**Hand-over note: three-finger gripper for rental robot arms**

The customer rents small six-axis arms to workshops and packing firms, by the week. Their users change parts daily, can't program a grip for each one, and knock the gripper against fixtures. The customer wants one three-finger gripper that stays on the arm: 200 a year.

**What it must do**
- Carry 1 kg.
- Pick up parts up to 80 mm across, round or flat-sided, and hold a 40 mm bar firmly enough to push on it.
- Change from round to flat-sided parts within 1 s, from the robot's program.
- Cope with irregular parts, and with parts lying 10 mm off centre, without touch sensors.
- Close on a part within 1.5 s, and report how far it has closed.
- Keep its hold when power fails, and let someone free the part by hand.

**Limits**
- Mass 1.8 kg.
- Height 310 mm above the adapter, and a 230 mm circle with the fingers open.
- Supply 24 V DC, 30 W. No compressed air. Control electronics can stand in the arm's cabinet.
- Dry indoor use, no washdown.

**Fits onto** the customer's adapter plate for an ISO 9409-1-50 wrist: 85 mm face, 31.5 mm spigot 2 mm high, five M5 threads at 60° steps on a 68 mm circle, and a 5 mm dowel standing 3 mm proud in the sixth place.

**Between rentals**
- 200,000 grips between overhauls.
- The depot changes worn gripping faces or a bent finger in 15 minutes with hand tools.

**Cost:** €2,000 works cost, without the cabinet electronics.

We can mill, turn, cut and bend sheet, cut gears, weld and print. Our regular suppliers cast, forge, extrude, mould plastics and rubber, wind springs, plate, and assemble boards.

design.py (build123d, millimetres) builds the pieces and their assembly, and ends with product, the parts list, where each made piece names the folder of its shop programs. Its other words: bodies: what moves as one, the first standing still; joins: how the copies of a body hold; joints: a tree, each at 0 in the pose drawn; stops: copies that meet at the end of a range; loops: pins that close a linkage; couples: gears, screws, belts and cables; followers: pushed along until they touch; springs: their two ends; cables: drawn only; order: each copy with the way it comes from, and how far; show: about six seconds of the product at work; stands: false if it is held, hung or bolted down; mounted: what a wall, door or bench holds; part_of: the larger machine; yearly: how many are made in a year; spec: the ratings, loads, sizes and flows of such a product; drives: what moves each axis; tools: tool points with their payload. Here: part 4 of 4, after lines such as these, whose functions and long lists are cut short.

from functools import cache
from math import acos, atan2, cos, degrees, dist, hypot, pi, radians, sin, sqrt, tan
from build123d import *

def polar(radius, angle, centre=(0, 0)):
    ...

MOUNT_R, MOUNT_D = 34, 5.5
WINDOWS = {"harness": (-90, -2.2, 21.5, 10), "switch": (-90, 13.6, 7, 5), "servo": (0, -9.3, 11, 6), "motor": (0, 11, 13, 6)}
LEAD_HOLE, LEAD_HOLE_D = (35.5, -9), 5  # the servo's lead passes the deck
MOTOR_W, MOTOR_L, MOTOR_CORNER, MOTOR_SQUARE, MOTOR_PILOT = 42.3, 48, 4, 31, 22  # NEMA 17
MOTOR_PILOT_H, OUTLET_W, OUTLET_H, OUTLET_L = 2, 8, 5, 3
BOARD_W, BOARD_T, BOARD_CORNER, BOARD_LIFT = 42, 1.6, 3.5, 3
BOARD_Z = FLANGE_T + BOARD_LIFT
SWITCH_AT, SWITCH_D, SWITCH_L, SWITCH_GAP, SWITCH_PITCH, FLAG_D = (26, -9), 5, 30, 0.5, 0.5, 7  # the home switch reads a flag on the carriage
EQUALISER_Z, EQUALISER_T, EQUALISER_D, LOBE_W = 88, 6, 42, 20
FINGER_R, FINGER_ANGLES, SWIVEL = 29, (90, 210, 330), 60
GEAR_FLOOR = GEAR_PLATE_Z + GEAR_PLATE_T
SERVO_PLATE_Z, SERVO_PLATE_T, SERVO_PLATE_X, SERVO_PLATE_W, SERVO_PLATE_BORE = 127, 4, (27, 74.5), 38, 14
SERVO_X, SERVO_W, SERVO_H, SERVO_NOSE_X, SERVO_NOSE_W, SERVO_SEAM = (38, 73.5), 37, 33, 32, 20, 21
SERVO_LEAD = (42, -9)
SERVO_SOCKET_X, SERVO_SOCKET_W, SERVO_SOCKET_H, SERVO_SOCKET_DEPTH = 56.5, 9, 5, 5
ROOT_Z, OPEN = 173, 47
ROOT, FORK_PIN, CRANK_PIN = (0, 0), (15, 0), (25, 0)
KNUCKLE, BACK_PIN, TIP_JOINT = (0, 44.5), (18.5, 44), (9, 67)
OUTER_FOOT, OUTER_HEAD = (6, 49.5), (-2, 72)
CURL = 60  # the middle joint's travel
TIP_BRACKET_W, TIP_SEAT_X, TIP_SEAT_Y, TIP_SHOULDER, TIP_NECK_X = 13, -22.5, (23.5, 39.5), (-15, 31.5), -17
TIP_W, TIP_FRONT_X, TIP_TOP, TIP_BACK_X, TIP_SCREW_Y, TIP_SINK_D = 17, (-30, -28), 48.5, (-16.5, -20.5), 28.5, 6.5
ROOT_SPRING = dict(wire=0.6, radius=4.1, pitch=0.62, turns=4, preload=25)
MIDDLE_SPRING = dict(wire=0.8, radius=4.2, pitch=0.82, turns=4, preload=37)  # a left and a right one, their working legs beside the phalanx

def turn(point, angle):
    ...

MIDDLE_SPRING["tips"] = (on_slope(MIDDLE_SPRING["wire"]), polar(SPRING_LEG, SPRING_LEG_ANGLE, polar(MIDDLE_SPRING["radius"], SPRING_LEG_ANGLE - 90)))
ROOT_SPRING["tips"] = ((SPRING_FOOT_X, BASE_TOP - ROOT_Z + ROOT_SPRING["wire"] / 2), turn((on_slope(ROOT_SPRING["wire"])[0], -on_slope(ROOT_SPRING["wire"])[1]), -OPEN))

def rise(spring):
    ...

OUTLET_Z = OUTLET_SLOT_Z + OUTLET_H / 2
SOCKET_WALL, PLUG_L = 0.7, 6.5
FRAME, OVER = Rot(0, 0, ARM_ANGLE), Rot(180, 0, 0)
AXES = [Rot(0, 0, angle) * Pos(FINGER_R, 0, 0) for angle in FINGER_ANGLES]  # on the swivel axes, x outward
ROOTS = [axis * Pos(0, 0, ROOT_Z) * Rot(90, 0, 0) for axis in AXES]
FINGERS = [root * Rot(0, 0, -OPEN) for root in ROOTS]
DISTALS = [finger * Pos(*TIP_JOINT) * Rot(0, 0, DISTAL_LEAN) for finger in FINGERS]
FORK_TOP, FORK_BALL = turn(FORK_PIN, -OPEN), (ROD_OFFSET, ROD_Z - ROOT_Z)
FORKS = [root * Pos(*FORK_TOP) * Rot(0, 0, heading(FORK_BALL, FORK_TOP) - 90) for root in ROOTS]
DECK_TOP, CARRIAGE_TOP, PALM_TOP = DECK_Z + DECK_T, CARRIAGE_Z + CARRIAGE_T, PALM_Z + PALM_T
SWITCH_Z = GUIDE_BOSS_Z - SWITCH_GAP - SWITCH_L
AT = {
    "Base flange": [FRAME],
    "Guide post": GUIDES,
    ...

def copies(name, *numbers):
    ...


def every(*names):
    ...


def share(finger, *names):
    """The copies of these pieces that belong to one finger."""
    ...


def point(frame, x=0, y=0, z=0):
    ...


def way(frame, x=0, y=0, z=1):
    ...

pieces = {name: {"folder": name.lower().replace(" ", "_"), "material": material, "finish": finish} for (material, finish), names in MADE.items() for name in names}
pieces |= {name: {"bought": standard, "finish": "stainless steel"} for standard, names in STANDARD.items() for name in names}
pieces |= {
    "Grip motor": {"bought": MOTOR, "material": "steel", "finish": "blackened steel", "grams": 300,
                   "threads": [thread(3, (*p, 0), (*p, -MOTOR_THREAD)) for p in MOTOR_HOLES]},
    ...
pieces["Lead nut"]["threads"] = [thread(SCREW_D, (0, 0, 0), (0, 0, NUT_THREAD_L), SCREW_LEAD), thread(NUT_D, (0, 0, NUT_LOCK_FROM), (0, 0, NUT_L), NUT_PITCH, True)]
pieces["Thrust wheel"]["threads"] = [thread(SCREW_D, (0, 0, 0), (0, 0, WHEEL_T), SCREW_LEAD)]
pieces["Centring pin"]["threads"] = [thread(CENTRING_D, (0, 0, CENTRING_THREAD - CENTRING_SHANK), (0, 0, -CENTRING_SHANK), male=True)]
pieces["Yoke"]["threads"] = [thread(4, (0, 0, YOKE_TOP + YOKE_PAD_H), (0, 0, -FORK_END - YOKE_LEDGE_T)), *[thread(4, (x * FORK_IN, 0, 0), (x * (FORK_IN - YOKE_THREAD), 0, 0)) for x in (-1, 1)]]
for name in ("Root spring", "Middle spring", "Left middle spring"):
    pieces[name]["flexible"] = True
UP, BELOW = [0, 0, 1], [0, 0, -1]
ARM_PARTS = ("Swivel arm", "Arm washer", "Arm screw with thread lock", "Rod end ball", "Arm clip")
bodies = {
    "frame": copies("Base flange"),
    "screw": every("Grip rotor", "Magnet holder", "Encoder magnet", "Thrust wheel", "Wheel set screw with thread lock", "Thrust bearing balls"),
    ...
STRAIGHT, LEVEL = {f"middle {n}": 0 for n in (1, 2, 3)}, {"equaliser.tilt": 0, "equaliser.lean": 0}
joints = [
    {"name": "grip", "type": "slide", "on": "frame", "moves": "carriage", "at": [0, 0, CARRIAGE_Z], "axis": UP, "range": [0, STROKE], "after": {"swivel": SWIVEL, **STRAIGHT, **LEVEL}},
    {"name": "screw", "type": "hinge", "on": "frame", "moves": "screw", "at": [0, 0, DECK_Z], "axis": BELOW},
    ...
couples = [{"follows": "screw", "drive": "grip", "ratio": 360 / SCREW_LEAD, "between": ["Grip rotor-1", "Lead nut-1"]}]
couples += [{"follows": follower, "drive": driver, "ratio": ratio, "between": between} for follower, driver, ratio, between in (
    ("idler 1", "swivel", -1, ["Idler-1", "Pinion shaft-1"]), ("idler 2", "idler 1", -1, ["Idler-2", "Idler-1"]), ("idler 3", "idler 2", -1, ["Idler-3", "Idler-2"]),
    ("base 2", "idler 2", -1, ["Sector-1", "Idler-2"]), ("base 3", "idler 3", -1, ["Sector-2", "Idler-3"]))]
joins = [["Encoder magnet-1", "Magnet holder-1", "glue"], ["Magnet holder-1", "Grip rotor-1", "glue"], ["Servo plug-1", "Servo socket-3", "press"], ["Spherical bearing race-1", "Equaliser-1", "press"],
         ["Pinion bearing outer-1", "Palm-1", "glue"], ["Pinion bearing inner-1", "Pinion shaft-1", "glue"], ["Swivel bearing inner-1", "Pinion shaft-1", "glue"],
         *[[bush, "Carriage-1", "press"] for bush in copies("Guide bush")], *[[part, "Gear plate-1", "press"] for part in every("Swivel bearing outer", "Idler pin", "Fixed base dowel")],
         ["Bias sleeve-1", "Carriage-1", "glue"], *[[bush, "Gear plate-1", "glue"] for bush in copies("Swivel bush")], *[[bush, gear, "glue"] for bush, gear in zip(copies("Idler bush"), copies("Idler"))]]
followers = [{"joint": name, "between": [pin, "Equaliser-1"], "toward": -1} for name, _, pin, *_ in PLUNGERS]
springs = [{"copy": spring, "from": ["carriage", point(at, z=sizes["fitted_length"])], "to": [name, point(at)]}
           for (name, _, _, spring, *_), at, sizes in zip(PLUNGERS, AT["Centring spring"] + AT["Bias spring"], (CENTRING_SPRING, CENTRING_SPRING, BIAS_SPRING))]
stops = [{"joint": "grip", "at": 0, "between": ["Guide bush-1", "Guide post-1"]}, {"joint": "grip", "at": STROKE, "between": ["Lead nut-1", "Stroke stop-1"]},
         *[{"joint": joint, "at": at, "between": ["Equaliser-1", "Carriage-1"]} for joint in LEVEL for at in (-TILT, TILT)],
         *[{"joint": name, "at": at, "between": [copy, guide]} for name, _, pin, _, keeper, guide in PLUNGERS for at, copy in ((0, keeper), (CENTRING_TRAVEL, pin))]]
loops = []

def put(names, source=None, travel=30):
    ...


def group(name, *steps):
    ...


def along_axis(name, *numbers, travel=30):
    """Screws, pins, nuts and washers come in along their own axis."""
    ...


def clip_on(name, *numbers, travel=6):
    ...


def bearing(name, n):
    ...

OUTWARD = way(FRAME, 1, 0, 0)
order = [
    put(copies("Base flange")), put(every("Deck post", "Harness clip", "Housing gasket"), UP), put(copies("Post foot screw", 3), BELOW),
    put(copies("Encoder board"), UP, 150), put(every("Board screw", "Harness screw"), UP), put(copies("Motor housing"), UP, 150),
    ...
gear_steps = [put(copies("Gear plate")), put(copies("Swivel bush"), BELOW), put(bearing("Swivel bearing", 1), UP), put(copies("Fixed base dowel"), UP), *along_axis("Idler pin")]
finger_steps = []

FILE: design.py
for n, (axis, root, finger, distal, fork) in enumerate(zip(AXES, ROOTS, FINGERS, DISTALS, FORKS), 1):
    base, arm = ("frame", "equaliser") if n == 1 else (f"base {n}", f"arm {n}")
    proximal, middle, tip, outer, crank, back, rod = (f"{part} {n}" for part in ("proximal", "middle", "distal", "outer link", "crank", "back link", "fork"))
    mine = lambda *names: share(n, *names)
    (root_bush, knuckle_bush), (first, second) = mine("Root bush", "Knuckle bush"), (2 * n - 1, 2 * n)
    root_pin, crank_pin = (copies("Long pin", k) + copies("Long pin clip", k) for k in (n, n + 3))
    knuckle_pin, tip_pin = (copies("Knuckle pin", k) + copies("Knuckle clip", k) for k in (n, n + 3))
    (foot_pin, head_pin), end_screws, knuckle_springs = mine("Head pin"), mine("End screw with thread lock"), mine("Left middle spring", "Middle spring")
    lug_piece = "Fixed base-1" if n == 1 else f"Finger base-{n - 1}"
    near, far, lengthwise = way(finger), way(finger, z=-1), way(finger, 0, 1, 0)

    bodies[base] = bodies.get(base, []) + [lug_piece, root_bush, *mine("Root spring")]
    bodies[proximal] = mine("Finger core", "Finger side plate", "Side screw", "Pad plate", "Finger pad", "Pad screw") + knuckle_pin + knuckle_springs + [foot_pin, *end_screws[:2]]
    bodies[middle] = [knuckle_bush, *mine("Middle phalanx", "Link bush", "Spring pin")]
    bodies[tip] = mine("Distal block", "Tip bracket", "Tenon screw", "Tip plate", "Fingertip", "Tip screw with thread lock") + tip_pin + [head_pin, *end_screws[2:]]
    bodies[outer] = mine("Outer link")
    bodies[crank] = mine("Crank", "Crank bush", "Crank spacer", "Fork bush", "Fork pin", "Fork clip") + root_pin + crank_pin
    bodies[back] = mine("Back plate", "Back core", "Back screw with thread lock", "Back nut", "Back pin", "Back clip")
    bodies[rod] = mine("Fork link", "Fork link bush", "Fork screw with thread lock", "Yoke", "Rod nut", "Rod end")
    joins += [[root_bush, lug_piece, "press"], [knuckle_bush, f"Middle phalanx-{n}", "press"], *[[part, f"Middle phalanx-{n}", "press"] for part in mine("Link bush", "Spring pin")],
              [*mine("Finger pad", "Pad plate"), "overmould"], [*mine("Fingertip", "Tip plate"), "overmould"]]
    joins += [[f"{inner}-{k}", f"{holder}-{k}", "press"] for k in (first, second) for inner, holder in (
        ("Crank bush", "Crank"), ("Crank spacer", "Crank"), ("Fork bush", "Crank"), ("Fork link bush", "Fork link"))]

    if n == 1:
        gear_steps += [group("fixed base", put([lug_piece]), put([root_bush], near)), put(["@fixed base"], UP), put(copies("Fixed base screw"), BELOW)]
    else:
        turning = lambda name: copies(name, n - 1)
        bodies[base] += [copy for name in ("Sector", "Sector shim", "Sector dowel", "Collar", "Collar screw with thread lock") for copy in turning(name)]
        bodies[arm] = turning("Arm pivot") + mine(*ARM_PARTS)
        joints += [{"name": base, "type": "hinge", "on": "frame", "moves": base, "at": point(axis, z=GEAR_FLOOR), "axis": BELOW},
                   {"name": arm, "type": "hinge", "on": "equaliser", "moves": arm, "at": point(axis, z=EQUALISER_Z + EQUALISER_T / 2), "axis": BELOW}]
        joins += [[*turning("Sector dowel"), lug_piece, "press"], [*turning("Sector dowel"), *turning("Sector"), "press"]]
        gear_steps += [group(base, put([lug_piece]), put([root_bush], near), put(turning("Sector dowel"), BELOW), put(turning("Sector shim"), BELOW), put(turning("Sector"), BELOW)),
                       put([f"@{base}"], UP), put(turning("Collar"), BELOW), put(turning("Collar screw with thread lock"), BELOW)]

    hinge = lambda name, on, moves, at, **more: {"name": f"{name} {n}", "type": "hinge", "on": on, "moves": moves, "at": point(finger, *at), "axis": near, **more}
    # The linkage and the stops bound these hinges: the root runs from -1 on its lug to about 60, the tip joint from 0 to 40
    joints += [hinge("root", base, proximal, ROOT), hinge("middle", proximal, middle, KNUCKLE, range=[0, CURL], after={f"root {n}": 0, **LEVEL, **{name: 0 for name in STRAIGHT if name != middle}}), hinge("tip", middle, tip, TIP_JOINT),
               hinge("outer link", proximal, outer, OUTER_FOOT), hinge("crank", base, crank, ROOT), hinge("back link", crank, back, CRANK_PIN), hinge("fork", crank, rod, FORK_PIN)]
    loops += [{"between": [back, middle], "at": point(finger, *BACK_PIN), "axis": near}, {"between": [outer, tip], "at": point(finger, *OUTER_HEAD), "axis": near},
              {"between": [rod, arm], "at": point(root, *FORK_BALL), "type": "ball"}]
    stops += [{"joint": f"middle {n}", "at": at, "between": mine("Middle phalanx", "Finger core")} for at in (0, CURL)]
    for name, k, spring, hand, start, end in (("Root spring", first, ROOT_SPRING, 1, base, proximal), ("Root spring", second, ROOT_SPRING, 1, base, proximal),
                                              ("Middle spring", n, MIDDLE_SPRING, 1, proximal, middle), ("Left middle spring", n, MIDDLE_SPRING, -1, proximal, middle)):
        springs += [{"copy": f"{name}-{k}", "from": [start, point(AT[name][k - 1], *spring["tips"][0])], "to": [end, point(AT[name][k - 1], *spring["tips"][1], hand * rise(spring))]}]

    sideways = lambda names: [put([copy], side) for copy, side in zip(names, (near, far))]
    moulded = lambda rubber, insert, source: group(f"{rubber} {n}", put(mine(insert)), put(mine(rubber), source))  # they come from the mould as one

    def both_sides(label, travel, link, *parts):
        """Each link is built aside with its bushes, which come from within (-1) or from without (1), and goes on as one."""
        return [step for k, out in ((first, 1), (second, -1)) for step in (
            group(f"{label} {k}", put(copies(link, k)), *[put(copies(name, k), way(finger, z=out * side)) for name, side in parts]), put([f"@{label} {k}"], way(finger, z=out), travel))]

    finger_steps += [
        group(f"finger {n}",
              put(mine("Finger core")), moulded("Finger pad", "Pad plate", way(finger, -1, 0, 0)), put([f"@Finger pad {n}"], way(finger, -1, 0, 0)), *along_axis("Pad screw", first, second),
              group(middle, put(mine("Middle phalanx")), put([knuckle_bush, *mine("Link bush", "Spring pin")], near), *sideways(knuckle_springs)), put([f"@{middle}"], lengthwise),
              *sideways(mine("Finger side plate")), *along_axis("Side screw", *range(4 * n - 3, 4 * n + 1)), *along_axis("Knuckle pin", n), *clip_on("Knuckle clip", n),
              group(tip, put(mine("Distal block")), put(mine("Tip bracket"), way(distal, 0, 1, 0)), *along_axis("Tenon screw", first, second),
                    moulded("Fingertip", "Tip plate", way(distal, -1, 0, 0)), put([f"@Fingertip {n}"], way(distal, -1, 0, 0)), *along_axis("Tip screw with thread lock", n)),
              put([f"@{tip}"], way(distal, 0, 1, 0)), *along_axis("Knuckle pin", n + 3), *clip_on("Knuckle clip", n + 3),
              put(mine("Head pin"), near), *sideways(mine("Outer link")), *along_axis("End screw with thread lock", *range(4 * n - 3, 4 * n + 1)),
              group(back, put(mine("Back core")), *sideways(mine("Back plate")), *along_axis("Back screw with thread lock", first, second), *along_axis("Back nut", first, second)),
              put([f"@{back}"], way(finger, 1, 0, 0)), *along_axis("Back pin", n), *clip_on("Back clip", n)),
        *[put([copy], side, 4) for copy, side in zip(mine("Root spring"), (near, far))], put([f"@finger {n}"], lengthwise, 60),
        *both_sides("crank plate", 10, "Crank", ("Crank bush", -1), ("Crank spacer", -1), ("Fork bush", 1)),
        *along_axis("Long pin", n, n + 3), *clip_on("Long pin clip", n, n + 3),
        group(rod, put(mine("Rod end", "Rod end ball")), *[put([copy], way(fork, 0, 1, 0)) for copy in mine("Rod nut", "Yoke")],
              *both_sides("fork link", 10, "Fork link", ("Fork link bush", -1)), *along_axis("Fork screw with thread lock", first, second)),
        put([f"@{rod}"], way(axis, 1, 0, 0)), *clip_on("Arm clip", n), *along_axis("Fork pin", n, travel=40), *clip_on("Fork clip", n),
    ]

order += [
    group("swivel train", *gear_steps, put(every("Pinion shaft", "Palm spacer"), UP),
          *[step for n in (1, 2, 3) for step in (group(f"idler {n}", put(copies("Idler", n)), put(copies("Idler bush", n), UP)), put([f"@idler {n}"], UP))],
          group("palm", put(copies("Palm")), put(bearing("Pinion bearing", 1), UP)), put(["@palm"], UP),
          *clip_on("Idler clip"), put(copies("Palm screw"), UP), put(copies("Stroke stop"), BELOW), put(copies("Stop screw"), BELOW)),
    put(["@swivel train"], UP), put(copies("Post screw with thread lock", 1, 2), UP),
    put(copies("Servo bracket"), OUTWARD), put(copies("Palm arm screw"), UP), put(copies("Bracket screw"), OUTWARD),
    *finger_steps,
]

# Supply, all. The controller's box holds a 24 V, 3 A supply, a 12 V, 2 A converter, the stop button's contactor and the stepper driver; its harness ends at socket J1 of the encoder board.
#   12 V rail: from a 2 A fuse in the box through J1 to the servo (J3, 1.4 A peak), the home switch (J4, 10 mA) and the 5 V regulator.   5 V rail: regulator U1 to the encoder U2 and the line driver U3, 25 mA.
#   Grip motor: the driver's two bridges, 24 V and 2 A, through J1 and J2 and the motor lead. It has no brake: the screw locks itself.
#     The last of a squeeze is made at 2 mm/s, where the motor has its full torque. Without power, the thrust wheel opens the hand, 1.5 mm a turn.
#   Encoder: A, B and index from U2 through U3, as three RS-422 pairs, through J1 to the controller's counter. The pairs are twisted and screened; the box earths the screen and ends each pair in 120 ohm and 1 nF.
#   Servo with its own driver and encoder: RS-485 through J1 and J3 and the servo lead.
#   Home switch: its lead to J4, and through J1 to the controller's input.   The stop button cuts the 12 V rail and the driver.
def run(d, *stations):
    return {"d": d, "finish": "black rubber", "through": [["frame", point(FRAME, *at), way(FRAME, *toward)] for at, toward in stations]}


def plugged(name, out=0):
    """A lead's station at its socket's mouth, or so far out from it, as it leaves the board."""
    angle, along, *_ = WINDOWS[name]
    return (*turn((BOARD_W / 2 + out, along), angle), BOARD_Z + BOARD_T + 2), (*polar(1, angle), 0)


cables = [
    run(1.3, plugged("motor"), plugged("motor", 5), ((31.5, 10.5, 18), (0, -0.1, 1)), ((28.5, 5, OUTLET_Z - 1), (-0.4, -1, 0.4)), ((MOTOR_W / 2 + OUTLET_L, 2, OUTLET_Z), (-1, -0.2, 0))),  # four flat cores
    run(3, plugged("servo"), plugged("servo", 4), ((*LEAD_HOLE, 25), (0, 0, 1)), ((*LEAD_HOLE, DECK_TOP + 1), (0, 0, 1)), ((*SERVO_LEAD, SERVO_PLATE_Z - SERVO_H - PLUG_L + SERVO_SOCKET_DEPTH), (0, 0, 1))),
    run(2.4, plugged("switch"), plugged("switch", 2), ((14, -31, 21), (0.1, 0, 1)), ((22, -25, 36), (0.5, 0.9, 1)), ((*SWITCH_AT, SWITCH_Z - 2), (0, 0, 1)), ((*SWITCH_AT, SWITCH_Z), (0, 0, 1))),
]

PINCH = FORK_PIN[0] * sin(radians(OPEN))
TIP_FORCES = (38, 26, 26)  # of the screw's peak thrust: 244 N on the fixed finger's rod with the bias pin pushed in, a third on the others in a centric pinch


def curled(angle):
    return {name: angle for name in STRAIGHT} | LEVEL


product = {
    "name": "D-Hand Type B three-finger adaptive robot gripper",
    "yearly": 200,
    "pieces": pieces, "bodies": bodies, "joins": joins, "joints": joints, "loops": loops, "couples": couples, "followers": followers, "springs": springs, "stops": stops, "cables": cables, "order": order,
    "drives": [{"joint": "grip", "by": ["Grip motor-1", "Grip rotor-1"], "rated": 300, "peak": 550, "speed": 20},  # the driver's current sets the thrust, over 385 only in a three-way tip pinch; the speed is that of free fingers
               {"joint": "swivel", "by": ["Servo-1", "Servo output-1"], "rated": 0.8, "peak": 2, "speed": 90}],
    "tools": [{"on": "Palm-1", "at": [0, 0, PALM_TOP], "payload_kg": 1}],
    "show": [{"move": {"grip": PINCH, **curled(0.3)}, "seconds": 1.2},  # pinch
             {"move": {"grip": 0.2, **curled(0.1)}, "seconds": 0.8},
             {"move": {"swivel": SWIVEL, **curled(0.2)}, "seconds": 1},  # two fingers turn to oppose the third
             {"move": {"grip": 8.5, **curled(0.3)}, "seconds": 0.6},  # the first phalanges reach a bar of 34
             {"move": {"grip": 18.6, **curled(58)}, "seconds": 1.2},  # and the others wrap it
             {"move": {"grip": 0.2, **curled(0.1)}, "seconds": 1},
             {"move": {"swivel": 0, **curled(0.2)}, "seconds": 0.8}],
    "stands": False, "mounted": ["Base flange-1"], "part_of": "robot arm",
    "spec": {"grams": 1700,
             "volts": 24, "watts": 30, "mates": [["Base flange-1", f"PCD {2 * MOUNT_R}"]],
             "loads": [{"on": f"Tip bracket-{n}", "newtons": TIP_FORCES[n - 1], "way": way(distal, 1, 0, 0), "at": point(distal, TIP_SEAT_X, TIP_SCREW_Y + 6)} for n, distal in enumerate(DISTALS, 1)]},
}
